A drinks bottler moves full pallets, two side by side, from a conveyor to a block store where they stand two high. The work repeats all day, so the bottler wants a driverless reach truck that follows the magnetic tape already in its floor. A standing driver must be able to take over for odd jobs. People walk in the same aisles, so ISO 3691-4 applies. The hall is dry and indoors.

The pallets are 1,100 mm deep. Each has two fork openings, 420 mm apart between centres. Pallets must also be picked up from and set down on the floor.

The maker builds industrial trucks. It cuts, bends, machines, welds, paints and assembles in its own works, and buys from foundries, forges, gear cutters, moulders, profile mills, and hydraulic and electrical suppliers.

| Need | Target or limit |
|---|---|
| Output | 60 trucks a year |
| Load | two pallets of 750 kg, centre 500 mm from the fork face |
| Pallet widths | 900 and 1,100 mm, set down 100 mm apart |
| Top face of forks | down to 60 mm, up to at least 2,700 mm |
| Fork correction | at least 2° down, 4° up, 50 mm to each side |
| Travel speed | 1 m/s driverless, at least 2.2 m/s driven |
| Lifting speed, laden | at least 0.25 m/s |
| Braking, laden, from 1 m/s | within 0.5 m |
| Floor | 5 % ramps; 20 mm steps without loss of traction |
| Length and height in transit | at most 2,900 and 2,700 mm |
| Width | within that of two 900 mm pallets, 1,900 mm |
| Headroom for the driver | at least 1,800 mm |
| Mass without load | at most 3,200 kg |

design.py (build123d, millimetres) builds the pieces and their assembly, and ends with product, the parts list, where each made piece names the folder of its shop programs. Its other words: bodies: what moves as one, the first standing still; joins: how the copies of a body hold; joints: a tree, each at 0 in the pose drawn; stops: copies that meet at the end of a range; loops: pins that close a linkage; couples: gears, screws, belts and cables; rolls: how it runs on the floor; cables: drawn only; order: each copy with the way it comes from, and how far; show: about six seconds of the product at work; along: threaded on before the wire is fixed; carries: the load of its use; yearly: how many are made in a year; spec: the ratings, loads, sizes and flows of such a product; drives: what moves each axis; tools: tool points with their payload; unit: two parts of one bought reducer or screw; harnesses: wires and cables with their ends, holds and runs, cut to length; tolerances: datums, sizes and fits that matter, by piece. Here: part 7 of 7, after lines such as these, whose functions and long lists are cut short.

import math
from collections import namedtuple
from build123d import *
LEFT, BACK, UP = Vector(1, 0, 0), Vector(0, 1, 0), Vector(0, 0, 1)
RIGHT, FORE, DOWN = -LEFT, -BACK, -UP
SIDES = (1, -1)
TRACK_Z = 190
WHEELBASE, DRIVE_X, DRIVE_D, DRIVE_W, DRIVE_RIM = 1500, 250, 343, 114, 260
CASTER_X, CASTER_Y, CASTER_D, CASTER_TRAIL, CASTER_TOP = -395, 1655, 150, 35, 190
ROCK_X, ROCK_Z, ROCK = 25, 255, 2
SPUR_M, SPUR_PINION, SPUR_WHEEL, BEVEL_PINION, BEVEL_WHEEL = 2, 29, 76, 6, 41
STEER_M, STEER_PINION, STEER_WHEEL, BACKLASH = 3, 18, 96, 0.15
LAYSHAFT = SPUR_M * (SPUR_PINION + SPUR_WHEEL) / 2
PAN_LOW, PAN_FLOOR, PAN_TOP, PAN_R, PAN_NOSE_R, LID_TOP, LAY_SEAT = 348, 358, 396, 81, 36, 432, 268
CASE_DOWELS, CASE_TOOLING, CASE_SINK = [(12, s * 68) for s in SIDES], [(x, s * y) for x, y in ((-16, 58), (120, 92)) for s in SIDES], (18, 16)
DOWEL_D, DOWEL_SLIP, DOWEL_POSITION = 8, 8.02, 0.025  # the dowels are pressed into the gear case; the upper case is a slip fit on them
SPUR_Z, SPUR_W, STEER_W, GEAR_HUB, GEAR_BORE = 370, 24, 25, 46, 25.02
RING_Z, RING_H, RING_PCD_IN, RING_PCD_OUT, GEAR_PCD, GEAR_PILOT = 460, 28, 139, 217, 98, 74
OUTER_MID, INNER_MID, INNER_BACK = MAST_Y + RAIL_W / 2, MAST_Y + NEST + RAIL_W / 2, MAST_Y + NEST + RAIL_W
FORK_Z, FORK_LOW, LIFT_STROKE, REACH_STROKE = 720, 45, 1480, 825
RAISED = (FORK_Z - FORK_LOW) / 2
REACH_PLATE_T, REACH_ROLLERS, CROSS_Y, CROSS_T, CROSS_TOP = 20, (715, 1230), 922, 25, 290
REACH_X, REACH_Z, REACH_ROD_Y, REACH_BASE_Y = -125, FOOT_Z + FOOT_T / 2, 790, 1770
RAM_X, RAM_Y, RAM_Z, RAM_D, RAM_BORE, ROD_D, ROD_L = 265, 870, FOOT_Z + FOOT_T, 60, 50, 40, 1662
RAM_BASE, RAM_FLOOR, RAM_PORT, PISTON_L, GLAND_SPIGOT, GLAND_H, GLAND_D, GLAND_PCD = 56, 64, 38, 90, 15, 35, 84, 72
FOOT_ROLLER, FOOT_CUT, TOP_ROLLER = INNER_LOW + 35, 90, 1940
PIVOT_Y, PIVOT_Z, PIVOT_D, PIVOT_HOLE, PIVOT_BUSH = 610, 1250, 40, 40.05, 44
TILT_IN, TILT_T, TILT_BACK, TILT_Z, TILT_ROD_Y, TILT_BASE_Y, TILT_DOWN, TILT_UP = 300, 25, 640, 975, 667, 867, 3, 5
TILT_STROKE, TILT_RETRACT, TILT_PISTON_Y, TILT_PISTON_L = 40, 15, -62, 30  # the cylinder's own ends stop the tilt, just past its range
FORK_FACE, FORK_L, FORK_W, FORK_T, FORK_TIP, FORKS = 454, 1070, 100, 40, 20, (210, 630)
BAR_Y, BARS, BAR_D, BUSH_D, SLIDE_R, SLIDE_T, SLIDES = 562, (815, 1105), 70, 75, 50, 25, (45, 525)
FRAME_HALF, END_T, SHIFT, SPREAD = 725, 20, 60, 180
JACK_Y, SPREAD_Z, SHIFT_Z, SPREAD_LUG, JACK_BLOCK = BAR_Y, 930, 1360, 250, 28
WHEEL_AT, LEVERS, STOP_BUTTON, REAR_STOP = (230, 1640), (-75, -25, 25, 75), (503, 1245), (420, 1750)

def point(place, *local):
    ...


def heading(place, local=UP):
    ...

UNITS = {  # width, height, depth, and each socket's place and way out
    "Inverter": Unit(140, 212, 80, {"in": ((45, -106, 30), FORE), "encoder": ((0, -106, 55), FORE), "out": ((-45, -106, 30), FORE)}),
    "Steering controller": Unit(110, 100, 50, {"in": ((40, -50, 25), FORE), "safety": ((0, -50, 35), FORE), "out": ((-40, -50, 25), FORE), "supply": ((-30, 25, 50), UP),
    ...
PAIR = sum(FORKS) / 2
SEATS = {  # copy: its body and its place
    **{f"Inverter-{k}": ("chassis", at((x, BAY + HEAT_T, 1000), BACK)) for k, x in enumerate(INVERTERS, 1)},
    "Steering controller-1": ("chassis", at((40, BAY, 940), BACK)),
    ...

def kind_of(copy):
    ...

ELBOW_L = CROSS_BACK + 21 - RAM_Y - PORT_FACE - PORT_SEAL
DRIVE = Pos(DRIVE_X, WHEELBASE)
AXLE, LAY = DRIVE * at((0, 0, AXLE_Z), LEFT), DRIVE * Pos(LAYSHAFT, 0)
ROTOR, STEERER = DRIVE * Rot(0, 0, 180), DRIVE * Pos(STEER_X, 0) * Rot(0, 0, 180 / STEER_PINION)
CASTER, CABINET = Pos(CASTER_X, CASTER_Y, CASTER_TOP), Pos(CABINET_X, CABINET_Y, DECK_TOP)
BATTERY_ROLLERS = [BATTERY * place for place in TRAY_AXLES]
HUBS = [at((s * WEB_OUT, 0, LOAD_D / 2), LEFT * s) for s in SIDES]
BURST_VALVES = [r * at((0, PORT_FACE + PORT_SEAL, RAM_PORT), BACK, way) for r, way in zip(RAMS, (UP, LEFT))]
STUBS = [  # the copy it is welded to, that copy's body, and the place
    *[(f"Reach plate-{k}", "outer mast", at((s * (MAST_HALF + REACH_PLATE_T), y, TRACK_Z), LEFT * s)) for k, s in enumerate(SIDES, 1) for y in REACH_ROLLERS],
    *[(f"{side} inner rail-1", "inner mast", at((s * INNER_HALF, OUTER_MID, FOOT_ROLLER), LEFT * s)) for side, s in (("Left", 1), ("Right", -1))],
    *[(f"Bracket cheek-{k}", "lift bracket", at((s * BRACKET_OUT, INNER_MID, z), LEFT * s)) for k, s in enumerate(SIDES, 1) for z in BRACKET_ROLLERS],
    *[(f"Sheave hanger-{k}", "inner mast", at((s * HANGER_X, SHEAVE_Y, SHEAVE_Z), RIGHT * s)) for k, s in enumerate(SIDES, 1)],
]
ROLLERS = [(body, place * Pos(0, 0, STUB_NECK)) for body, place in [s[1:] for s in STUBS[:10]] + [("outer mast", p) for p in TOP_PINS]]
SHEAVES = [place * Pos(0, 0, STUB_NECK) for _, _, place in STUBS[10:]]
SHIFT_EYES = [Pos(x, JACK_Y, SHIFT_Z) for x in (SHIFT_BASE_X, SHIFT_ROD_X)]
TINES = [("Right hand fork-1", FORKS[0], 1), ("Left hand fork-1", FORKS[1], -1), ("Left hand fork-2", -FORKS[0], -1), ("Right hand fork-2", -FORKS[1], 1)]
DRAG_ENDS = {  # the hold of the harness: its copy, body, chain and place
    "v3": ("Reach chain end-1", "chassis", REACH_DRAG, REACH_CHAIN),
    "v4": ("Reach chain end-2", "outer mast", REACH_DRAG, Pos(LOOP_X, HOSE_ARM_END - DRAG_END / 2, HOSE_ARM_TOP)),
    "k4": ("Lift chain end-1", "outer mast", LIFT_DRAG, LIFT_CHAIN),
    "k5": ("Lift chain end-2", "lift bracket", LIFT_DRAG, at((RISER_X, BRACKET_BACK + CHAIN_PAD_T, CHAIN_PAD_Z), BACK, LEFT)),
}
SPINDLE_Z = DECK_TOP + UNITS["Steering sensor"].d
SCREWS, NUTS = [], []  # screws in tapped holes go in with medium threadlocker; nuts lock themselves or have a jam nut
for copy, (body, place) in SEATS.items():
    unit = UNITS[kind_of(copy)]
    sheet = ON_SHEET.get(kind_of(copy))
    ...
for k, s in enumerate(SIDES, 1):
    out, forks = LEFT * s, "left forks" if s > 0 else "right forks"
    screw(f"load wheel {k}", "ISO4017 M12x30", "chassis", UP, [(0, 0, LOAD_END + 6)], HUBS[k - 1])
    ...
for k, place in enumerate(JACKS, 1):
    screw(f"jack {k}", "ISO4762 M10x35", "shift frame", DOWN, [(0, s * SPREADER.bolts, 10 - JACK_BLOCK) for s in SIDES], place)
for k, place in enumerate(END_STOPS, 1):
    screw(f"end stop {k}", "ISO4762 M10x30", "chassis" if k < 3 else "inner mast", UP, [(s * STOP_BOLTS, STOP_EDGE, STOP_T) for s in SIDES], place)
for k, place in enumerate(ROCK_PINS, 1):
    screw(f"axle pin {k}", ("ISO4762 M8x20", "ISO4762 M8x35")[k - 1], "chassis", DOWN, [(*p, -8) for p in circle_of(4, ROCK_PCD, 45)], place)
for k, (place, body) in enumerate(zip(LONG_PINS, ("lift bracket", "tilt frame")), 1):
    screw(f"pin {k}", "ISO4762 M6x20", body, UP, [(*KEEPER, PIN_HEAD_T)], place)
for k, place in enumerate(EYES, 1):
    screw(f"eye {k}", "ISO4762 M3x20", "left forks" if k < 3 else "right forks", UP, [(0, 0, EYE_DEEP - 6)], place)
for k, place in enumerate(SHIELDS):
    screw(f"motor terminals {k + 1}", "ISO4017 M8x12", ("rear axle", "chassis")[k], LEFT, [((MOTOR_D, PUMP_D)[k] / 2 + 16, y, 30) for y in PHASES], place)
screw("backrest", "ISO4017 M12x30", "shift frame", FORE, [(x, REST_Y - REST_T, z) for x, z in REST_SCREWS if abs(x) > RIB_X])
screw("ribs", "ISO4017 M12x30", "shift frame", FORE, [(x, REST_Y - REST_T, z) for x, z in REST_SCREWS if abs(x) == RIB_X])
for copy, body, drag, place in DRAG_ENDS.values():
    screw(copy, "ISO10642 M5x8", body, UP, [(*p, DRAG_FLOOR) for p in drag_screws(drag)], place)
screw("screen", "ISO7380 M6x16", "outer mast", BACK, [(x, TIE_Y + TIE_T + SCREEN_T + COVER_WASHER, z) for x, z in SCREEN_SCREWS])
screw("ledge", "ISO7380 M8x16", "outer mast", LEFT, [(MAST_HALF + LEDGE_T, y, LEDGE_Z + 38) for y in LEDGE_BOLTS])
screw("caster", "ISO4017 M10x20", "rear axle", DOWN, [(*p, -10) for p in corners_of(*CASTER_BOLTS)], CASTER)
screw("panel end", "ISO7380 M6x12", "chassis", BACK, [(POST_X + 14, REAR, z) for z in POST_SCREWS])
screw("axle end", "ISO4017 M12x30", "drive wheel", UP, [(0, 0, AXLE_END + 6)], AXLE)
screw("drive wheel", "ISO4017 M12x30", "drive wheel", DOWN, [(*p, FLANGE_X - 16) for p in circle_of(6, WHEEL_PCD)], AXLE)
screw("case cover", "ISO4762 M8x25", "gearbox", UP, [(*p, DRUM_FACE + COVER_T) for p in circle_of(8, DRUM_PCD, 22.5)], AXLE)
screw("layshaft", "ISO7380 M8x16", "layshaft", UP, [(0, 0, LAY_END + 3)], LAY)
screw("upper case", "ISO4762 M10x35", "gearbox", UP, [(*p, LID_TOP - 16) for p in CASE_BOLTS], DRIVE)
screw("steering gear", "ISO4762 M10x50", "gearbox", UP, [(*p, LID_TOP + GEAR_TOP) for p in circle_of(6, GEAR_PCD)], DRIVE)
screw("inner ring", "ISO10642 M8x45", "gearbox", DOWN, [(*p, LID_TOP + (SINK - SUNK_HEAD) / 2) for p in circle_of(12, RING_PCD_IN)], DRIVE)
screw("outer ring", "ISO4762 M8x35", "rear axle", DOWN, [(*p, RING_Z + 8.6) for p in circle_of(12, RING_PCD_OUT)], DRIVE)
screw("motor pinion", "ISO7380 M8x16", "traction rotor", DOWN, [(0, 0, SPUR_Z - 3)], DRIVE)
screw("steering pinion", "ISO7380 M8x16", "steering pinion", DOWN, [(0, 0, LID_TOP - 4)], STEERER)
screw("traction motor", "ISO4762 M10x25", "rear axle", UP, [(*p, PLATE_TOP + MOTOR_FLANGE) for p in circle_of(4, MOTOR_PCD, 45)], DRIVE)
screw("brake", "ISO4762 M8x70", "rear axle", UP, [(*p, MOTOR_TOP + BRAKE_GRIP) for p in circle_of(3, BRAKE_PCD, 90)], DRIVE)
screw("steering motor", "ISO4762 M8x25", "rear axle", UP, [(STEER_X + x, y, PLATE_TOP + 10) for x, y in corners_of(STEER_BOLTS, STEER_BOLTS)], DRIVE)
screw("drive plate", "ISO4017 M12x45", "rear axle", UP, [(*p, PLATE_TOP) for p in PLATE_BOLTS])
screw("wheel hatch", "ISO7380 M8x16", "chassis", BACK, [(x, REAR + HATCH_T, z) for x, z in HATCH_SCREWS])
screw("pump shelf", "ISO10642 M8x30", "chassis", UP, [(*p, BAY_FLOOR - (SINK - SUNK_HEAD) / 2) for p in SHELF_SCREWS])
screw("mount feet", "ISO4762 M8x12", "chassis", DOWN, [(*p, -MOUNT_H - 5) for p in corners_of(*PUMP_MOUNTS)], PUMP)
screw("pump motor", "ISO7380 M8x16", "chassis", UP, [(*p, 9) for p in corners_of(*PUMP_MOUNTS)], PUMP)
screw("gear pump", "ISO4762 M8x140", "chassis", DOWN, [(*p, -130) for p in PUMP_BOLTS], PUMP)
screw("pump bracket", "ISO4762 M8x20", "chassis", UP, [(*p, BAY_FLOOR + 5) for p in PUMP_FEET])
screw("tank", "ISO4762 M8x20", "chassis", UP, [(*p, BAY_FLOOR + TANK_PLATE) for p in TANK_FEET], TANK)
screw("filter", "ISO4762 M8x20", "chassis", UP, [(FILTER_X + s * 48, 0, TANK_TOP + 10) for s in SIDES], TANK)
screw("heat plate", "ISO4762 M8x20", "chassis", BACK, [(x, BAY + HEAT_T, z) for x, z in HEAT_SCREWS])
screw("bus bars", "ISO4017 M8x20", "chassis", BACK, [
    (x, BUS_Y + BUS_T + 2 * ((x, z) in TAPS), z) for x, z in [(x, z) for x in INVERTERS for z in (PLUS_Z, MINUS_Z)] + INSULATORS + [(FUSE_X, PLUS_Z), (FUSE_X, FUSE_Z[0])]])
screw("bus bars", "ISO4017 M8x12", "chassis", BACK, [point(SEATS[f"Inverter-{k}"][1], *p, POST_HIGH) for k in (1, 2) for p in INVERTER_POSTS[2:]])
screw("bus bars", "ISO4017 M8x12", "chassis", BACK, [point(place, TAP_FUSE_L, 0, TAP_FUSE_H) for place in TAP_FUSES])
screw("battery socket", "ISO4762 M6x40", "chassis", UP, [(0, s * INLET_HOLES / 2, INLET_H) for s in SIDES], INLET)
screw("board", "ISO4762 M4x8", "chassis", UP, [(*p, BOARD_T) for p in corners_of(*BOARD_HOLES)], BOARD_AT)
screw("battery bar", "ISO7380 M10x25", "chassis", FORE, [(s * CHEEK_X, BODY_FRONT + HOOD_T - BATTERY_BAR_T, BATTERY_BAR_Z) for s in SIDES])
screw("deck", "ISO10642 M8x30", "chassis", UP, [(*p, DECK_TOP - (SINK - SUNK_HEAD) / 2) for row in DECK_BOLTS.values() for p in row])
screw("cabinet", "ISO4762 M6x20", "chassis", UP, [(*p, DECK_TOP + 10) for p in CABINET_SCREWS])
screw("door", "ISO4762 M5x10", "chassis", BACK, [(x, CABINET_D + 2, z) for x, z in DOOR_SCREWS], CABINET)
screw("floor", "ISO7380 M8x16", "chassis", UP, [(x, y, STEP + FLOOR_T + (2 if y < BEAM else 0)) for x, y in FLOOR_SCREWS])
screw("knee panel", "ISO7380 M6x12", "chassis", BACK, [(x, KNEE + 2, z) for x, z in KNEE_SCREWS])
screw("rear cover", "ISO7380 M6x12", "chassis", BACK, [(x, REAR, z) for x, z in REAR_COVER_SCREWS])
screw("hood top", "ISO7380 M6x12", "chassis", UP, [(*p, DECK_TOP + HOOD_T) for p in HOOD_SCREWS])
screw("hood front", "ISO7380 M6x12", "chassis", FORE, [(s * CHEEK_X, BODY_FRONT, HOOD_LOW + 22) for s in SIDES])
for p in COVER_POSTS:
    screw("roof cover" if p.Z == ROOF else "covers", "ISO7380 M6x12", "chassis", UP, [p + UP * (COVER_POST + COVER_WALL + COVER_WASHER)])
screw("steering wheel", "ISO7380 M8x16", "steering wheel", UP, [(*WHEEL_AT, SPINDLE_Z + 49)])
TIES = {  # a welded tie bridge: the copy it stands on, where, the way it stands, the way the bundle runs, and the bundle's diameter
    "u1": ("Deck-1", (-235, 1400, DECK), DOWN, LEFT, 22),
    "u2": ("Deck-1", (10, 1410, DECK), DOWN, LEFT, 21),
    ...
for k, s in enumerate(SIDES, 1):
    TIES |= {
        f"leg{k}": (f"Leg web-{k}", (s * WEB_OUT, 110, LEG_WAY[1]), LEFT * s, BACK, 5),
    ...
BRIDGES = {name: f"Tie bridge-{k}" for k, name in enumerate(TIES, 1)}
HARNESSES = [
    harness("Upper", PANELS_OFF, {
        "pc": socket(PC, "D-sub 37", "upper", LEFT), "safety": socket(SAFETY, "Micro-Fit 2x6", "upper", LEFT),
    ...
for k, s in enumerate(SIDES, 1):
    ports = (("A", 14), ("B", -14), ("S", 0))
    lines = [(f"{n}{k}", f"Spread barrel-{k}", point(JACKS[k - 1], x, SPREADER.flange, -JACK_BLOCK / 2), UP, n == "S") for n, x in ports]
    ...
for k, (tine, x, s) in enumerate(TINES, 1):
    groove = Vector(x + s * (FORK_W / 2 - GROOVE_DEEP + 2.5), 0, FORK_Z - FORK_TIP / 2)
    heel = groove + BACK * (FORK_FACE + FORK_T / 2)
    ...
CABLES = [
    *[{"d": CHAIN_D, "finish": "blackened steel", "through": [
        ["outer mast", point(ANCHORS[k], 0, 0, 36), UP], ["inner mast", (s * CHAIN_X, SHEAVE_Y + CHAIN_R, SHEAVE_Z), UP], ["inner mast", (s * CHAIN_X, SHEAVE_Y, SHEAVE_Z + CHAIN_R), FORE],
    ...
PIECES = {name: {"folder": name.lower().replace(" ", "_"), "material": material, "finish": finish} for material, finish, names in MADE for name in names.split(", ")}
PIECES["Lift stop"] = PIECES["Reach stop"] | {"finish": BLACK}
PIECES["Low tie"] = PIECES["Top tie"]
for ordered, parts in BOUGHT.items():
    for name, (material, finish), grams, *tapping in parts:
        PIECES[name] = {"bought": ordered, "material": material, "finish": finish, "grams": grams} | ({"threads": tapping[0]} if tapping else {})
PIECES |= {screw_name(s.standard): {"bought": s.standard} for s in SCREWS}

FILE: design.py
PIECES |= {name: {"bought": standard} for name, standard in (
    ("Anchor nut", "ISO4032 M16"), ("Jam nut", "ISO4035 M16"), ("Stiff nut M5", "ISO7040 M5"), ("Stiff nut M6", "ISO7040 M6"),
    ("Dowel", "ISO2338 8x24"), ("Gland O ring", "ORING 45x3"), ("Cover O ring", "ORING 171x3"))}
for name in ("Pin circlip", "Shaft circlip"):
    PIECES[name]["flexible"] = True


# ---------------------------------------------------------------- bodies and joins

def named(text):
    """'Leg web 1 2, Skirt' gives Leg web-1, Leg web-2 and Skirt-1."""
    found = []
    for item in text.split(", "):
        words = item.split()
        name = " ".join(w for w in words if not w.isdigit())
        found += [item] if "-" in item or "@" in item else [f"{name}-{k}" for k in [w for w in words if w.isdigit()] or [1]]
    return found


BODIES = {
    "chassis": [],
    **{f"load wheel {k}": named(f"Load hub {k}, Load tyre {k}, Wheel bearing outer ring {2 * k - 1} {2 * k}") for k in (1, 2)},
    "rear axle": named("Axle beam, Drive bearer, Side bearer, Axle eye, Caster arm, Caster plate, Pivot bush 3 4, Drive plate, Slewing outer ring, Traction stator, Traction shield, Brake, "
                       "Steering motor"),
    "caster swivel": named("Caster swivel"),
    **{f"caster wheel {k}": named(f"Caster wheel {k}") for k in (1, 2)},
    "gearbox": named("Gear case, Upper case, Case cover, Oil plug 1 2 3, Dowel 1 2, Axle bearing cup, End bearing cup, Axle seal, Steering gear, Slewing inner ring, "
                     "Pinion bearing cup, Layshaft bearing cup, Axle shim, Pinion shim, Layshaft shim, Cover O ring, Breather, Input seal"),
    "drive wheel": named("Drive axle, Axle spacer, Crown wheel, Drive hub, Drive tyre, Axle bearing cone, End bearing cone, Axle washer"),
    "layshaft": named("Bevel pinion, Support ring, Layshaft spacer, Spur wheel, Pinion bearing cone, Layshaft bearing cone, Shaft washer 1"),
    "traction rotor": named("Traction rotor, Motor pinion, Shaft washer 2, Seal sleeve, Brake disc"),
    "steering pinion": named("Steering shaft, Steering pinion, Shaft washer 3"),
    "steering wheel": named("Wheel spindle, Steering wheel"),
    "outer mast": named("Cross plate, Left outer rail, Right outer rail, Reach plate 1 2, Foot plate 1 2, Top tie, Middle tie, Anchor shelf 1 2, Hose riser, Hose arm, Mast ledge, "
                        "Top roller pin 1 2, Shaft circlip 13 14, Chain anchor 1 2, Anchor nut 1 2, Jam nut 1 2, Short pin 2, Pin circlip 2, Ram base 1 2, Ram tube 1 2, Ram collar 1 2, Ram gland 1 2, "
                        "Rod seal 1 2, Wiper 1 2, Gland O ring 1 2, Bleed screw 1 2, Port seal 1 2, Burst valve 1 2, Mast screen, Low tie, Cover washer 7 8 9 10 11 12, "
                        "Chain guide, Riser plug, Reach chain end 2, Lift chain end 1, Lift energy chain"),
    "inner mast": named("Head plate, Left inner rail, Right inner rail, Sheave hanger 1 2, Foot tie, Ram rod 1 2, Ram piston 1 2, Sheave inner ring 1 2, "
                        "Head gusset 1 2 3 4, Lift stop 1 2"),
    "lift bracket": named("Bracket plate, Bracket rib 1 2, Bracket cheek 1 2, Long lug 1 2, Anchor lug 1 2, Pivot bush 1 2, Chain anchor 3 4, Anchor nut 3 4, Jam nut 3 4, "
                          "Long pin 1, Pin flag 1, Pin circlip 5, Chain pad, Lift chain end 2"),
    "tilt frame": named("Tilt plate, Tilt tie, Tilt cheek 1 2, Pivot lug 1 2, Tilt shaft, Shaft circlip 15 16, Pivot shim 3 4 5 6, Short lug 1 2, Slide bush 9 10 11 12, Long pin 2, Pin flag 2, "
                        "Pin circlip 4 6, Shift lug 3 4, Shift pin 2, Shift ball 2"),
    "reach barrel": named("Reach barrel"),
    "reach rod": named("Reach rod"),
    "tilt barrel": named("Tilt barrel"),
    "tilt rod": named("Tilt rod"),
    "shift frame": named("End plate 1 2, Guide bar 1 2, Spread barrel 1 2, Backrest, Backrest rib 1 2, Backrest edge 1 2, Hose stay, Shift lug 1 2, Shift pin 1, Pin circlip 3, Shift ball 1"),
    "shift barrel": named("Shift barrel"),
    "shift rod": named("Shift rod"),
    "left forks": named("Fork carrier 1, Slide lug 1 2 3 4, Slide bush 1 2 3 4, Spread lug 1, Spread rod 1, Left hand fork 1, Right hand fork 1, Fork eye 1 2"),
    "right forks": named("Fork carrier 2, Slide lug 5 6 7 8, Slide bush 5 6 7 8, Spread lug 2, Spread rod 2, Left hand fork 2, Right hand fork 2, Fork eye 3 4"),
    **{f"roller {k}": [f"Roller-{k}"] for k in range(1, len(ROLLERS) + 1)},
    **{f"sheave {k}": [f"Sheave-{k}"] for k in (1, 2)},
    **{f"battery roller {k}": [f"Battery roller-{k}"] for k in (1, 2, 3, 4)},
}
for k, (_, body, _) in enumerate(STUBS, 1):
    BODIES[body] += [f"Roller stub-{k}", f"Shaft circlip-{k}"]
for k, (body, _) in enumerate(ROLLERS, 1):
    BODIES[body] += named(f"Roller inner ring {k}, Pad shim {k}, Thrust pad {k}")
for copy, body in [(c, b) for c, (b, _) in SEATS.items()] + [(s.copy, s.body) for s in SCREWS]:
    BODIES[body].append(copy)
for name, (host, *_) in TIES.items():
    next((members for members in BODIES.values() if host in members), BODIES["chassis"]).append(BRIDGES[name])
BODIES["chassis"].insert(0, "Bulkhead-1")


def joined(how, host, others):
    return [[other, *named(host), how] for other in named(others)]


# Welds are MAG fillets where nothing else is said; each weldment is painted or blackened before anything is fitted to it
JOINS = [
    *joined("weld", "Bulkhead", "Leg web 1 2, Leg side 1 2, Battery floor, Body cheek 1 2, Partition, Hose tray, Sensor arm"),
    *joined("weld", "Skirt", "Leg side 1 2, Rear beam, Shelf bearer 1, Floor bearer, Side post"),
    *joined("weld", "Rear beam", "Partition, Rear post, Reach lug, Bump stop 2"),
    *joined("weld", "Rear post", "Bump stop 1"),
    *joined("weld", "Wheel hatch", "Scanner guard"),
    *joined("weld", "Partition", "Shelf bearer 2, Floor lug"),
    *joined("weld", "Battery floor", "Leg web 1 2, Leg side 1 2, Body cheek 1 2"),
    *joined("weld", "Deck", "Deck apron"),
    *joined("weld", "Sensor arm", "Arm end"),
    *joined("weld", "Axle beam", "Drive bearer, Side bearer, Caster arm"),
    *joined("weld", "Drive bearer", "Axle eye"),
    *joined("weld", "Cabinet", "Cabinet floor, Cabinet top"),
    *joined("weld", "Roof plate", "Roof rim, Roof bar, Wired pillar, Pillar, Stay"),
    *joined("weld", "Wired pillar", "Pillar shoe 1, Roof gusset 1, Pillar gusset 1"),
    *joined("weld", "Pillar", "Pillar shoe 2, Roof gusset 2, Pillar gusset 2"),
    *joined("weld", "Roof rim", "Roof gusset 1 2"),
    *joined("weld", "Stay", "Stay shoe"),
    *joined("weld", "Outlet wall", "Tank wall, Tank outlet, Tank floor, Tank lid"),
    *joined("weld", "Tank wall", "Tank floor, Tank lid"),
    *joined("weld", "Cross plate", "Reach plate 1 2, Foot plate 1 2, Hose riser, Hose arm"),
    *joined("weld", "Middle tie", "Anchor shelf 1 2"),
    *joined("weld", "Hose riser", "Middle tie, Low tie, Chain guide"),
    *joined("weld", "Floor bearer", "Hose tray"),
    *joined("weld", "Head plate", "Sheave hanger 1 2, Head gusset 1 2 3 4"),
    *joined("weld", "Bracket plate", "Bracket rib 1 2, Bracket cheek 1 2, Long lug 1 2, Anchor lug 1 2, Chain pad"),
    *joined("weld", "Tilt plate", "Tilt cheek 1 2, Pivot lug 1 2, Short lug 1 2"),
    *joined("weld", "Tilt tie", "Tilt cheek 1 2"),
    *joined("weld", "End plate 2", "Shift lug 1 2"),
    *joined("weld", "Tilt cheek 2", "Shift lug 3 4"),
    *joined("weld", "Fork carrier 1", "Slide lug 1 2 3 4, Spread lug 1"),
    *joined("weld", "Fork carrier 2", "Slide lug 5 6 7 8, Spread lug 2"),
    *joined("weld", "Backrest", "Backrest edge 1 2, Hose stay"),
    *[[BRIDGES[name], host, "weld"] for name, (host, *_) in TIES.items()],
    *[[f"Roller stub-{k}", host, "weld"] for k, (host, *_) in enumerate(STUBS, 1)],
    *[[f"{name}-{k}", f"Roller stub-{k}", "press"] for k in range(1, 11) for name in ("Roller inner ring", "Thrust pad")],
    *[[f"Slide bush-{k}", f"Slide lug-{k}", "press"] for k in range(1, 9)],
    *joined("press", "Gear case", "Axle bearing cup, Pinion bearing cup, Axle seal, Dowel 1 2"),
    *joined("press", "Case cover", "End bearing cup"),
    *joined("press", "Upper case", "Layshaft bearing cup"),
    *joined("press", "Drive axle", "Axle bearing cone, End bearing cone"),
    *joined("press", "Steering gear", "Input seal"),
    *joined("press", "Traction rotor", "Seal sleeve"),
    *joined("press", "Bevel pinion", "Pinion bearing cone, Layshaft bearing cone"),
    *joined("press", "Drive hub", "Drive tyre"),
    *joined("press", "Hose riser", "Riser plug"),
    *joined("press", "Axle eye", "Pivot bush 3"),
    *joined("press", "Axle beam", "Pivot bush 4"),
    *[[f"Pin circlip-{k}", pin_copy, "snap"] for k, pin_copy in enumerate(named("Short pin 1 2, Shift pin 1 2, Long pin 1 2"), 1)],
    *[join for k in (1, 2) for join in joined("press", f"Shift pin {k}", f"Shift ball {k}, Shift lug {2 * k - 1} {2 * k}")],
    *[[f"Pin flag-{k}", f"Long pin-{k}", "weld"] for k in (1, 2)],
    *joined("glue", "Floor plate", "Floor mat"),
    *joined("glue", "Right panel", "Back pad"),
]
for k, side in enumerate(("Left", "Right"), 1):
    JOINS += [
        *joined("weld", f"Leg web {k}", f"Leg rail {k}, Leg top {k}, Stub axle {k}"),
        *joined("weld", f"Leg top {k}", f"Leg side {k}, Fender {k}"),
        *joined("weld", f"Scanner housing {k}", f"Housing lid {k}"),
        *joined("weld", f"{side} outer rail", f"Reach plate {k}, Top tie, Middle tie, Low tie"),
        *joined("weld", f"Reach plate {k}", f"Foot plate {k}"),
        *joined("weld", f"Ram tube {k}", f"Ram base {k}, Ram collar {k}"),
        *joined("weld", f"{side} inner rail", f"Head plate, Foot tie, Head gusset {2 * k - 1} {2 * k}"),
        *joined("weld", f"Bracket cheek {k}", f"Anchor lug {k}, Bracket rib 1 2"),
        *joined("press", f"Load hub {k}", f"Load tyre {k}, Wheel bearing outer ring {2 * k - 1} {2 * k}"),
        *joined("press", f"Top roller pin {k}", f"Roller inner ring {10 + k}, Thrust pad {10 + k}"),
        *joined("press", f"Roller stub {10 + k}", f"Sheave inner ring {k}"),
        *joined("press", f"Ram gland {k}", f"Rod seal {k}, Wiper {k}"),  # the seal is folded and springs into its groove
        *joined("press", f"Bracket cheek {k}", f"Pivot bush {k}"),
        *joined("press", f"Tilt cheek {k}", f"Slide bush {7 + 2 * k} {8 + 2 * k}"),
    ]


# ---------------------------------------------------------------- order of assembly

def put(text, way=UP, travel=300, **more):
    """One step for these copies; the tie bridges of each are welded on next."""
    names = named(text)
    step = {"put": names} | (more if "path" in more else {"from": way, "travel": travel} | more)
    ways = {tuple(up) for host, _, up, *_ in TIES.values() if host in names}
    return [step] + [{"put": [BRIDGES[n] for n, (host, _, up, *_) in TIES.items() if host in names and tuple(up) == w], "from": w, "travel": 30} for w in sorted(ways)]


def tighten(*groups, **more):
    steps = []
    for name in groups:
        found = [s for s in SCREWS if s.group == name]
        steps.append({"put": [s.copy for s in found], "from": heading(found[0].place), "travel": int(found[0].standard.rpartition("x")[2]) + 8} | more)
    return steps


def in_turn(steps):
    """The same steps, one copy at a time."""
    return [step | {"put": [copy]} for step in steps for copy in step["put"]]


def nuts(name):
    return [step for n in NUTS if n.group == name for step in put(n.copy, heading(n.place), 20)]


def mount(text, travel=40):
    """Each unit in turn, and its screws and nuts."""
    return [step for copy in named(text) for step in
            put(", ".join([copy] + WITH_UNIT.get(copy, [])), heading(SEATS[copy][1]), travel) + in_turn(tighten(copy, travel=UNITS[kind_of(copy)].d + 15)) + nuts(copy)]


def group(name, way, travel, *steps, **more):
    """Built aside, then put in."""
    return [{"group": name, "steps": [s for part in steps for s in part]}, *put(f"@{name}", way, travel, **more)]


def stubs(*numbers):
    return [s for k in numbers for s in put(f"Roller stub {k}", heading(STUBS[k - 1][2]), 30)]


def rollers(*numbers):
    return [s for k in numbers for text in (f"Roller inner ring {k}, Roller {k}", f"Shaft circlip {k}", f"Pad shim {k}", f"Thrust pad {k}")
            for s in put(text, heading(STUBS[k - 1][2]), 40)]


def anchors(*numbers):
    return [s for k in numbers for s in group(f"anchor {k}", UP, 60, put(f"Chain anchor {k}"), put(f"Jam nut {k}", DOWN, 60)) + put(f"Anchor nut {k}", DOWN, 40)]


def drag_ends(*holds):
    return [s for copy, *_, place in (DRAG_ENDS[hold] for hold in holds) for s in put(copy, heading(place), 40) + tighten(copy)]


def pinned(k, **more):
    return group(f"pin {k}", LEFT, 130, put(f"Long pin {k}"), put(f"Pin flag {k}", LEFT), **more) + tighten(f"pin {k}") + put(f"Pin circlip {k + 4}", RIGHT, 15)


def each_side(steps):
    return [s for k, side in enumerate(SIDES, 1) for part in steps(k, LEFT * side) for s in part]


WITH_UNIT = {"Side sensor-1": ["Side sensor window-1"], "Side sensor-2": ["Side sensor window-2"], "Lamp housing-1": ["Lamp lens-1"], "Steering sensor-1": ["Wheel spindle-1"],
             "Tip sensor-1": ["Tip transducer-1"], "Tip sensor-2": ["Tip transducer-2"]}
FRAME_STEPS = group(
    "frame", UP, 100,
    put("Bulkhead"), put("Hose tray", DOWN), put("Sensor arm", FORE), put("Arm end", FORE),
    each_side(lambda k, out: [put(f"Leg web {k}", FORE), put(f"Stub axle {k}", out), put(f"Leg rail {k}", FORE, 1500), put(f"Leg top {k}"), put(f"Fender {k}")]),
    put("Battery floor"), put("Body cheek 1 2", FORE), put("Leg side 1", LEFT), put("Leg side 2", RIGHT),
    put("Partition", BACK), put("Floor lug"), put("Rear beam", DOWN),
    put("Reach lug, Bump stop 2", DOWN), put("Skirt", DOWN), put("Floor bearer"), put("Shelf bearer 1 2"), put("Rear post, Side post"), put("Bump stop 1", FORE, 60)) + [
    *put("Bulkhead grommet 1 2 3, Edge trim", BACK, 30), *each_side(lambda k, out: [put(f"Skirt grommet {k}", out, 30)])]
WHEEL_STEPS = each_side(lambda k, out: [
    group(f"load wheel {k}", out, 150, put(f"Load hub {k}"), put(f"Load tyre {k}", out), put(f"Wheel bearing inner ring {2 * k - 1}, Wheel bearing outer ring {2 * k - 1}", -out),
          put(f"Wheel spacer {k}", out), put(f"Wheel bearing inner ring {2 * k}, Wheel bearing outer ring {2 * k}", out)),
    put(f"End washer {k}", out), tighten(f"load wheel {k}")]) + group(
    "rear axle", DOWN, 450, put("Axle beam"), put("Drive bearer, Side bearer, Caster arm", FORE), put("Axle eye", FORE), put("Pivot bush 3", FORE), put("Pivot bush 4", BACK),
    put("Caster plate, Caster swivel, Caster wheel 1 2", DOWN), in_turn(tighten("caster", travel=22))) + [
    *put("Pivot shim 1 2", DOWN, 250), *put("Front axle pin", FORE, 60), *tighten("axle pin 1"), *put("Rear axle pin", BACK, 130), *tighten("axle pin 2")]
DRIVE_STEPS = group(
    "drive unit", UP, 1400,
    put("Drive plate"), put("Slewing inner ring, Slewing outer ring", DOWN), tighten("outer ring"), put("Steering gear", DOWN), tighten("inner ring"), put("Input seal"),
    group("gearbox", DOWN, 100,
          put("Gear case"), put("Dowel 1 2"), put("Axle seal", RIGHT), put("Axle bearing cup, Axle bearing cone", LEFT), put("Drive axle", RIGHT), put("Axle spacer", LEFT),
          put("Pinion shim"), put("Pinion bearing cup"),
          group("layshaft", UP, 250, put("Bevel pinion"), put("Pinion bearing cone"), put("Layshaft spacer"), put("Spur wheel"), put("Support ring"),
                put("Layshaft bearing cone"), put("Shaft washer 1"), tighten("layshaft")),
          put("Crown wheel", LEFT), put("End bearing cone", LEFT), put("Axle washer", LEFT), tighten("axle end"),
          # Cover and upper case each take their shim and cup on the bench press, and then close over the cone without force
          group("case cover", LEFT, 100, put("Case cover"), put("Axle shim", RIGHT, 40), put("End bearing cup", RIGHT, 40), put("Cover O ring", RIGHT, 20)),
          tighten("case cover"), put("Oil plug 1 2", LEFT), put("Oil plug 3", RIGHT),
          group("upper case", UP, 100, put("Upper case"), put("Layshaft shim", DOWN, 40), put("Layshaft bearing cup", DOWN, 40)),  # it goes on liquid gasket
          tighten("upper case"), put("Breather"),
          group("drive wheel", RIGHT, 200, put("Drive hub"), put("Drive tyre", RIGHT)), tighten("drive wheel")),
    tighten("steering gear"),
    group("traction motor", UP, 200, put("Traction stator, Traction shield, Traction rotor"), put("Seal sleeve", DOWN), put("Motor pinion", DOWN), put("Shaft washer 2", DOWN), tighten("motor pinion"),
          put("Brake, Brake disc"), tighten("brake", "motor terminals 1")),
    tighten("traction motor"),
    group("steering motor", UP, 450, put("Steering motor, Steering shaft"), put("Steering pinion", DOWN), put("Shaft washer 3", DOWN), tighten("steering pinion")),
    tighten("steering motor")) + tighten("drive plate")
BAY_STEPS = [
    *group("wheel hatch", BACK, 100, put("Wheel hatch"), put("Scanner guard", BACK)), *tighten("wheel hatch"), *put("Pump shelf", UP, 800), *tighten("pump shelf"),
    *group("pump", UP, 800, put("Pump bracket"), put("Rubber mount 1 2 3 4"), tighten("mount feet"), put("Pump motor"), in_turn(tighten("pump motor")), tighten("motor terminals 2"),
           put("Gear pump", DOWN), tighten("gear pump")), *tighten("pump bracket"),
    *group("tank", UP, 800, put("Tank floor"), put("Outlet wall"), put("Tank outlet", BACK), put("Tank wall", UP, 500), put("Tank lid"), put("Return filter"), tighten("filter"),
           put("Filler cap"), put("Suction strainer", BACK), put("Oil plug 4", DOWN)), *tighten("tank"),
    *put("Heat plate", BACK, 40), *tighten("heat plate"), *put("Battery socket", FORE, 40), *tighten("battery socket"),
    *mount("Inverter 1 2, Steering controller, Contactor, Fuse box, DC converter, Branch fuses, Valve block, Wire encoder 1, Guide sensor 2, Rear scanner, Flank scanner 1 2, Tip sensor 1 2"),
    *in_turn(put("Insulator 1 2, Board post 1 2 3 4, Minus bar, Plus bar, Main fuse, Feed fuse, Precharge fuse, Valve board", BACK, 30)), *tighten("bus bars", travel=70), *tighten("board"),
    *drag_ends("v3"), *put("Reach barrel, Reach rod", FORE, 2000), *put("Short pin 1"), *put("Pin circlip 1", DOWN, 20)]
MAST_STEPS = group(
    "mast", FORE, 1500,
    put("Cross plate"), put("Foot plate 1 2", FORE), put("Hose arm", BACK), put("Reach plate 1", LEFT), put("Reach plate 2", RIGHT), stubs(1, 2, 3, 4),
    put("Left outer rail, Right outer rail", FORE), put("Hose riser", BACK), put("Low tie, Middle tie, Top tie", BACK, 400), put("Anchor shelf 1", RIGHT, 30), put("Anchor shelf 2", UP, 100),
    put("Chain guide", FORE), put("Riser plug", UP, 40), rollers(1, 2, 3, 4), drag_ends("v4", "k4"),
    each_side(lambda k, out: [
        group(f"ram {k}", UP, 2000, put(f"Ram tube {k}"), put(f"Ram base {k}", DOWN), put(f"Ram collar {k}"),
              group(f"plunger {k}", UP, 1400, put(f"Ram rod {k}"), put(f"Ram piston {k}", DOWN), tighten(f"piston {k}")),
              group(f"gland {k}", UP, 600, put(f"Ram gland {k}"), put(f"Rod seal {k}", DOWN, 40), put(f"Wiper {k}"), put(f"Gland O ring {k}", DOWN, 20)), tighten(f"gland {k}")),
        put(f"Port seal {k}", BACK, 100), put(f"Burst valve {k}", BACK, 100), put(f"Bleed screw {k}", BACK, 100)]),
    tighten("ram feet"), anchors(1, 2),
    group("inner mast", UP, 1900, put("Head plate"), put("Sheave hanger 1 2", DOWN), put("Left inner rail, Right inner rail", FORE), put("Foot tie", BACK),
          put("Head gusset 1 2 3 4", BACK), stubs(5, 6, 11, 12), rollers(5, 6)),
    tighten("rod heads"),
    each_side(lambda k, out: [group(f"top pin {k}", out, 80, put(f"Top roller pin {k}"), put(f"Roller inner ring {10 + k}, Roller {10 + k}", -out), put(f"Shaft circlip {12 + k}", -out),
                                    put(f"Pad shim {10 + k}", -out), put(f"Thrust pad {10 + k}", -out)), tighten(f"top pin {k}")]),
    group("lift bracket", UP, 1600, put("Bracket plate"), put("Bracket rib 1 2", FORE), put("Long lug 1 2", BACK), put("Bracket cheek 1", LEFT), put("Bracket cheek 2", RIGHT), put("Anchor lug 1 2, Chain pad", BACK),
          stubs(7, 8, 9, 10), rollers(7, 8, 9, 10), put("Pivot bush 1", LEFT), put("Pivot bush 2", RIGHT), put("Tilt barrel, Tilt rod", BACK), pinned(1),
          mount("Tilt valve"), drag_ends("k5"), anchors(3, 4)),
    each_side(lambda k, out: [put(f"Lift stop {k}", UP, 60), tighten(f"end stop {k + 2}")]),
    each_side(lambda k, out: [put(f"Sheave inner ring {k}, Sheave {k}", -out, 60), put(f"Shaft circlip {10 + k}", -out, 40)]),
    put("Mast screen", BACK), put("Cover washer 7 8 9 10 11 12", BACK, 30), tighten("screen"), put("Mast ledge", LEFT), tighten("ledge"), mount("Mast camera, Mast hub, Wire encoder 2, Lowering valve")) + [
    *put("Short pin 2", UP, 70), *put("Pin circlip 2", DOWN, 20), *each_side(lambda k, out: [put(f"Reach stop {k}", FORE), tighten(f"end stop {k}")]),
    *[{"put": [copy], "in_place": "threaded"} for copy in named("Reach energy chain, Lift energy chain")]]
CARRIAGE_STEPS = [
    *group("tilt frame", FORE, 900, put("Tilt plate"), put("Short lug 1 2, Pivot lug 1 2", BACK), put("Tilt cheek 1", LEFT), put("Tilt tie", RIGHT), put("Tilt cheek 2", RIGHT),
           in_turn(put("Shift lug 3 4", RIGHT)), put("Slide bush 9 10", LEFT), put("Slide bush 11 12", RIGHT)),
    *put("Pivot shim 3 4", UP, 80), *put("Tilt shaft", LEFT, 700), *each_side(lambda k, out: [put(f"Pivot shim {4 + k}", out, 20), put(f"Shaft circlip {14 + k}", out, 20)]),
    *pinned(2, path=[LEFT * 165, DOWN * 300]),
    *each_side(lambda k, out: [group(
        f"fork pair {k}", FORE, 300, put(f"Fork carrier {k}"), put(f"Slide lug {4 * k - 3} {4 * k - 2} {4 * k - 1} {4 * k}, Spread lug {k}", BACK),
        put(f"Slide bush {4 * k - 3} {4 * k - 2} {4 * k - 1} {4 * k}", out, 40), put(TINES[2 * k - 2][0], -out), put(TINES[2 * k - 1][0], out), tighten(f"fork locks {k}"),
        put(f"Fork eye {2 * k - 1}", out, 40), put(f"Fork eye {2 * k}", -out, 40), tighten(f"eye {2 * k - 1}", f"eye {2 * k}"), mount(f"Sensor splitter {k}, Pallet switch {k}"))]),
    *put("Guide bar 1 2", LEFT, 1500),
    *each_side(lambda k, out: [group(f"end plate {k}", out, 100, put(f"End plate {k}"), in_turn(put("Shift lug 1 2", LEFT)) if k == 2 else []), tighten(f"bars {k}"),
                               put(f"Spread barrel {k}, Spread rod {k}", out, 550), tighten(f"jack {k}"), tighten(f"spread rod {k}", path=[-out * (SPREAD_LUG - 6), FORE * 1300])]),
    *put("Shift barrel, Shift rod, Shift ball 1 2", FORE, 200), *put("Shift pin 1 2", UP, 70), *put("Pin circlip 3 4", DOWN, 20),
    *group("backrest", FORE, 300, put("Backrest"), put("Backrest edge 1 2, Hose stay", BACK), each_side(lambda k, out: [group(f"rib {k}", BACK, 100, put(f"Backrest rib {k}"))]),
           tighten("ribs"), mount("Selector valve")), *tighten("backrest")]
BODY_STEPS = [
    *group("battery", None, None, put("Battery tray, Battery cells"),
           *[put(f"Battery roller stud {k}, Battery roller {k}", heading(place), 30) for k, place in enumerate(BATTERY_ROLLERS, 1)], path=[FORE * 320, UP * 1000]),
    *put("Battery bar", FORE), *tighten("battery bar"),
    *put("Floor plate", UP, 1100), *put("Floor mat", UP, 30), *mount("Pedal"),
    *group("deck", UP, 300, put("Deck"), put("Deck apron", DOWN)), *tighten("deck"), *mount("Lever unit, Steering sensor"),
    *group("cabinet", UP, 100, put("Cabinet"), put("Cabinet floor", DOWN), put("Cabinet top")), *tighten("cabinet"), *mount("Guidance computer, Safety controller"),
    *group("guard", UP, 1100, put("Roof plate"), put("Wired pillar, Pillar, Stay", DOWN), put("Roof rim", BACK, 700), put("Roof bar", FORE), put("Roof gusset 1", LEFT),
           put("Roof gusset 2", RIGHT), put("Pillar shoe 1 2, Stay shoe", DOWN), put("Pillar gusset 1", LEFT), put("Pillar gusset 2", RIGHT)),
    *in_turn(tighten("guard", travel=260)), *put("Pillar grommet", RIGHT, 30),
    *mount("Radio, Display, Lamp housing, Mode panel", 70), *put("Cover post 1 2 3 4 5 6", UP, 30), *put("Roof cover"), *put("Cover washer 5 6, Grommet 1 2", UP, 30), *tighten("roof cover"),
    *put("Sensor perch 1 2"), *tighten("perches"), *mount("Roof sensor 1 2")]
PANEL_STEPS = [
    *group("hood", UP, 100, put("Hood"), put("Stop button 1 2, Stop head 1 2"), put("Stop nut 1 2", DOWN, 60)), *tighten("hood top", "hood front"), *mount("Guide sensor 1"),
    *put("Knee panel", path=[UP * 56, RIGHT * 600]), *in_turn(tighten("floor", path=[UP * 100, BACK * 600]) + tighten("knee panel")), *put("Cabinet door", BACK, 60), *tighten("door"),
    *group("left panel", LEFT, 200, put("Left panel"), mount("Optical link")), *group("right panel", RIGHT, 200, put("Right panel"), put("Back pad", LEFT)),
    *tighten("panel 1", "panel 2", "panel end"),
    *each_side(lambda k, out: [group(f"scanner {k}", out, 100, put(f"Scanner housing {k}"), put(f"Housing lid {k}"), mount(f"Laser scanner {k}, Side sensor {k}"),
                                     put(f"Scanner visor {k}"), tighten(f"visor {k}"), nuts(f"visor {k}")), tighten(f"housing {k}")]),
    *group("bay cover", UP, 150, put("Bay cover"), put("Stop button 3, Stop head 3"), put("Stop nut 3", DOWN, 60)), *put("Dash cover", UP, 160), *put("Cover washer 1 2 3 4", path=[UP * 200, BACK * 700]),
    *tighten("covers", path=[UP * 200, BACK * 700]),
    *put("Steering wheel", UP, 60), *tighten("steering wheel"), *put("Rear cover", BACK), *tighten("rear cover"), *put("Tip guard 1 2", FORE), *tighten("tip guards")]


def hinge(name, on, moves, spot, axis, limits=None, **more):
    return {"name": name, "type": "hinge", "on": on, "moves": moves, "at": spot, "axis": axis} | ({"range": limits} if limits else {}) | more


def slide(name, on, moves, spot, axis, limits, **more):
    return hinge(name, on, moves, spot, axis, limits, **more) | {"type": "slide"}


def drive(joint, by, rated, peak, speed, **more):
    return {"joint": joint, "by": named(by), "rated": rated, "peak": peak, "speed": speed, "brake": True} | more


def dowelled(d, face, seat, inward):
    """A half of the gearbox: its dowel holes are reamed in one set-up with the layshaft's seat, and measured from joint face and seat."""
    spots = [(x, y, face + 6 * inward) for x, y in CASE_DOWELS]
    return {"datums": [(-PAN_NOSE_R - 10, 0, face), (LAYSHAFT, 0, seat + 6), spots[0]],
            "features": [{"at": spot, "d": d, "size": "H7", "position": DOWEL_POSITION} for spot in spots]}


LIFT = [-RAISED, LIFT_STROKE - RAISED]
product = {
    "name": "Driverless reach truck with a two-pallet carriage",
    "yearly": 60,
    "pieces": PIECES,
    "bodies": BODIES,
    "joins": JOINS,
    "joints": [
        hinge("rear axle", "chassis", "rear axle", (ROCK_X, WHEELBASE, ROCK_Z), BACK, [-ROCK, ROCK], holds_by="load"),  # the floor sets it
        hinge("steer", "rear axle", "gearbox", point(DRIVE, 0, 0, RING_Z), UP, [-90, 90]),
        hinge("travel", "gearbox", "drive wheel", AXLE.position, LEFT),
        hinge("layshaft", "gearbox", "layshaft", point(LAY, 0, 0, SPUR_Z), UP),
        hinge("traction rotor", "gearbox", "traction rotor", point(DRIVE, 0, 0, SPUR_Z), UP),
        hinge("steering pinion", "rear axle", "steering pinion", point(STEERER, 0, 0, LID_TOP), UP),
        slide("reach", "chassis", "outer mast", (0, CROSS_Y, TRACK_Z), FORE, [0, REACH_STROKE]),
        hinge("reach barrel", "chassis", "reach barrel", (REACH_X, REACH_BASE_Y, REACH_Z), UP, [-0.5, 0.5]),
        slide("reach rod", "reach barrel", "reach rod", (REACH_X, REACH_ROD_Y, REACH_Z), FORE, [0, REACH_STROKE]),
        slide("lift", "outer mast", "inner mast", (0, RAM_Y, TOP_ROLLER), UP, LIFT, after={"reach": REACH_STROKE}),
        slide("chain lift", "inner mast", "lift bracket", (0, INNER_MID, TILT_Z), UP, LIFT),
        hinge("tilt", "lift bracket", "tilt frame", (0, PIVOT_Y, PIVOT_Z), RIGHT, [-TILT_DOWN, TILT_UP]),
        hinge("tilt barrel", "lift bracket", "tilt barrel", (0, TILT_BASE_Y, TILT_Z), LEFT, [-3, 3]),
        slide("tilt rod", "tilt barrel", "tilt rod", (0, TILT_ROD_Y, TILT_Z), FORE, [-TILT_RETRACT, TILT_STROKE - TILT_RETRACT]),
        slide("shift", "tilt frame", "shift frame", (0, BAR_Y, BARS[1]), LEFT, [-SHIFT, SHIFT]),
        hinge("shift barrel", "shift frame", "shift barrel", SHIFT_EYES[0].position, UP, [-1, 1]) | {"type": "ball", "range": {way: [-1, 1] for way in ("tilt", "lean", "turn")}},
        slide("shift rod", "shift barrel", "shift rod", SHIFT_EYES[1].position, RIGHT, [-SHIFT, SHIFT]),
        slide("left spread", "shift frame", "left forks", (PAIR, BAR_Y, SPREAD_Z), LEFT, [0, SPREAD]),
        slide("right spread", "shift frame", "right forks", (-PAIR, BAR_Y, SPREAD_Z), RIGHT, [0, SPREAD]),
        *[hinge(f"load wheel {k}", "chassis", f"load wheel {k}", point(hub, 0, 0, 65), LEFT) for k, hub in enumerate(HUBS, 1)],
        hinge("caster swivel", "rear axle", "caster swivel", CASTER.position, UP),
        *[hinge(f"caster wheel {k}", "caster swivel", f"caster wheel {k}", (CASTER_X + s * 38, CASTER_Y + CASTER_TRAIL, CASTER_D / 2), LEFT) for k, s in enumerate(SIDES, 1)],
        hinge("steering wheel", "chassis", "steering wheel", (*WHEEL_AT, SPINDLE_Z), UP),
        *[hinge(f"roller {k}", body, f"roller {k}", place.position, LEFT) for k, (body, place) in enumerate(ROLLERS, 1)],
        *[hinge(f"sheave {k}", "inner mast", f"sheave {k}", place.position, LEFT) for k, place in enumerate(SHEAVES, 1)],
        *[hinge(f"battery roller {k}", "chassis", f"battery roller {k}", point(place, 0, 0, 10), LEFT) for k, place in enumerate(BATTERY_ROLLERS, 1)],
    ],
    "stops": [{"joint": "rear axle", "at": -s * ROCK, "between": ["Axle beam-1", f"Bump stop-{k}"]} for k, s in enumerate(SIDES, 1)],
    "loops": [{"between": ["tilt rod", "tilt frame"], "at": (0, TILT_ROD_Y, TILT_Z), "axis": LEFT},
              {"between": ["shift rod", "tilt frame"], "at": SHIFT_EYES[1].position, "axis": UP, "type": "ball"},
              {"between": ["reach rod", "outer mast"], "at": (REACH_X, REACH_ROD_Y, REACH_Z), "axis": UP}],
    "couples": [
        {"follows": "layshaft", "drive": "travel", "ratio": -BEVEL_WHEEL / BEVEL_PINION, "between": named("Bevel pinion, Crown wheel"), "unit": True},  # a loose matched pair
        {"follows": "traction rotor", "drive": "layshaft", "ratio": -SPUR_WHEEL / SPUR_PINION, "between": named("Motor pinion, Spur wheel")},
        {"follows": "steering pinion", "drive": "steer", "ratio": -STEER_WHEEL / STEER_PINION, "between": named("Steering pinion, Steering gear")},
        {"follows": "chain lift", "drive": "lift", "ratio": 1, "cable": True},  # by the leaf chains, from the floor up with no free lift
    ],
    "rolls": {"along": FORE, "driven_by": "travel",
              "wheels": [["travel", "Drive tyre-1"], *[[f"load wheel {k}", f"Load tyre-{k}"] for k in (1, 2)], *[[f"caster wheel {k}", f"Caster wheel-{k}"] for k in (1, 2)]]},

    # Cylinders are rated at 190 bar and peak at the relief valve's 210 (reach: 120 and 140), less 5 % of friction; lift and tilt push, the others pull
    # The cylinders have no brake: closed valves hold them
    "drives": [
        drive("travel", "Traction stator, Traction rotor", 250, 700, 880) | {"with": "steer"},
        drive("steer", "Steering motor, Steering shaft", 320, 570, 60),
        drive("reach", "Reach barrel, Reach rod", 14000, 16500, 110),
        drive("lift", "Ram base 1, Ram piston 1", 45000, 50000, 155),  # both rams together, of which one is named
        drive("tilt", "Tilt barrel, Tilt rod", 15000, 17000, 4),
        drive("shift", "Shift barrel, Shift rod", 17000, 18800, 60),
        drive("left spread", "Spread barrel 1, Spread rod 1", 8800, 9700, 60),
        drive("right spread", "Spread barrel 2, Spread rod 2", 8800, 9700, 60),
    ],
    "tools": [{"on": tine, "at": (x, FORK_FACE - 500, FORK_Z), "payload_kg": 375} for tine, x, _ in TINES],
    "carries": [{"on": [tine for tine, *_ in TINES], "newtons": 14700}],
    "tolerances": {"Gear case": dowelled(DOWEL_D, PAN_TOP, LAY_SEAT, -1), "Upper case": dowelled(DOWEL_SLIP, 0, 0, 1)},
    "cables": CABLES,
    "harnesses": HARNESSES,
    "order": FRAME_STEPS + WHEEL_STEPS + DRIVE_STEPS + BAY_STEPS + BODY_STEPS + MAST_STEPS + CARRIAGE_STEPS + PANEL_STEPS,
    "show": [
        {"move": {"travel": 200, "left spread": 120, "right spread": 120}, "seconds": 1.2},
        {"move": {"reach": REACH_STROKE, "shift": 40}, "seconds": 1.2},
        {"move": {"lift": 20 - RAISED}, "seconds": 0.8},
        {"move": {"lift": 0, "tilt": TILT_UP}, "seconds": 0.8},
        {"move": {"reach": 0, "shift": 0, "steer": 60}, "seconds": 1.2},
        {"move": {"lift": 1000, "steer": 0}, "seconds": 1.5},
        {"move": {"reach": 600, "tilt": 0}, "seconds": 1},
    ],
    "spec": {"grams": 2700000, "volts": 48, "flows": [
        {"of": "oil", "bar": 210, "in": point(BURST_VALVES[0], 13, 0, ELBOW_L), "out": (RAM_X, RAM_Y, RAM_Z + RAM_FLOOR + 10), "bore": 6}]},
}
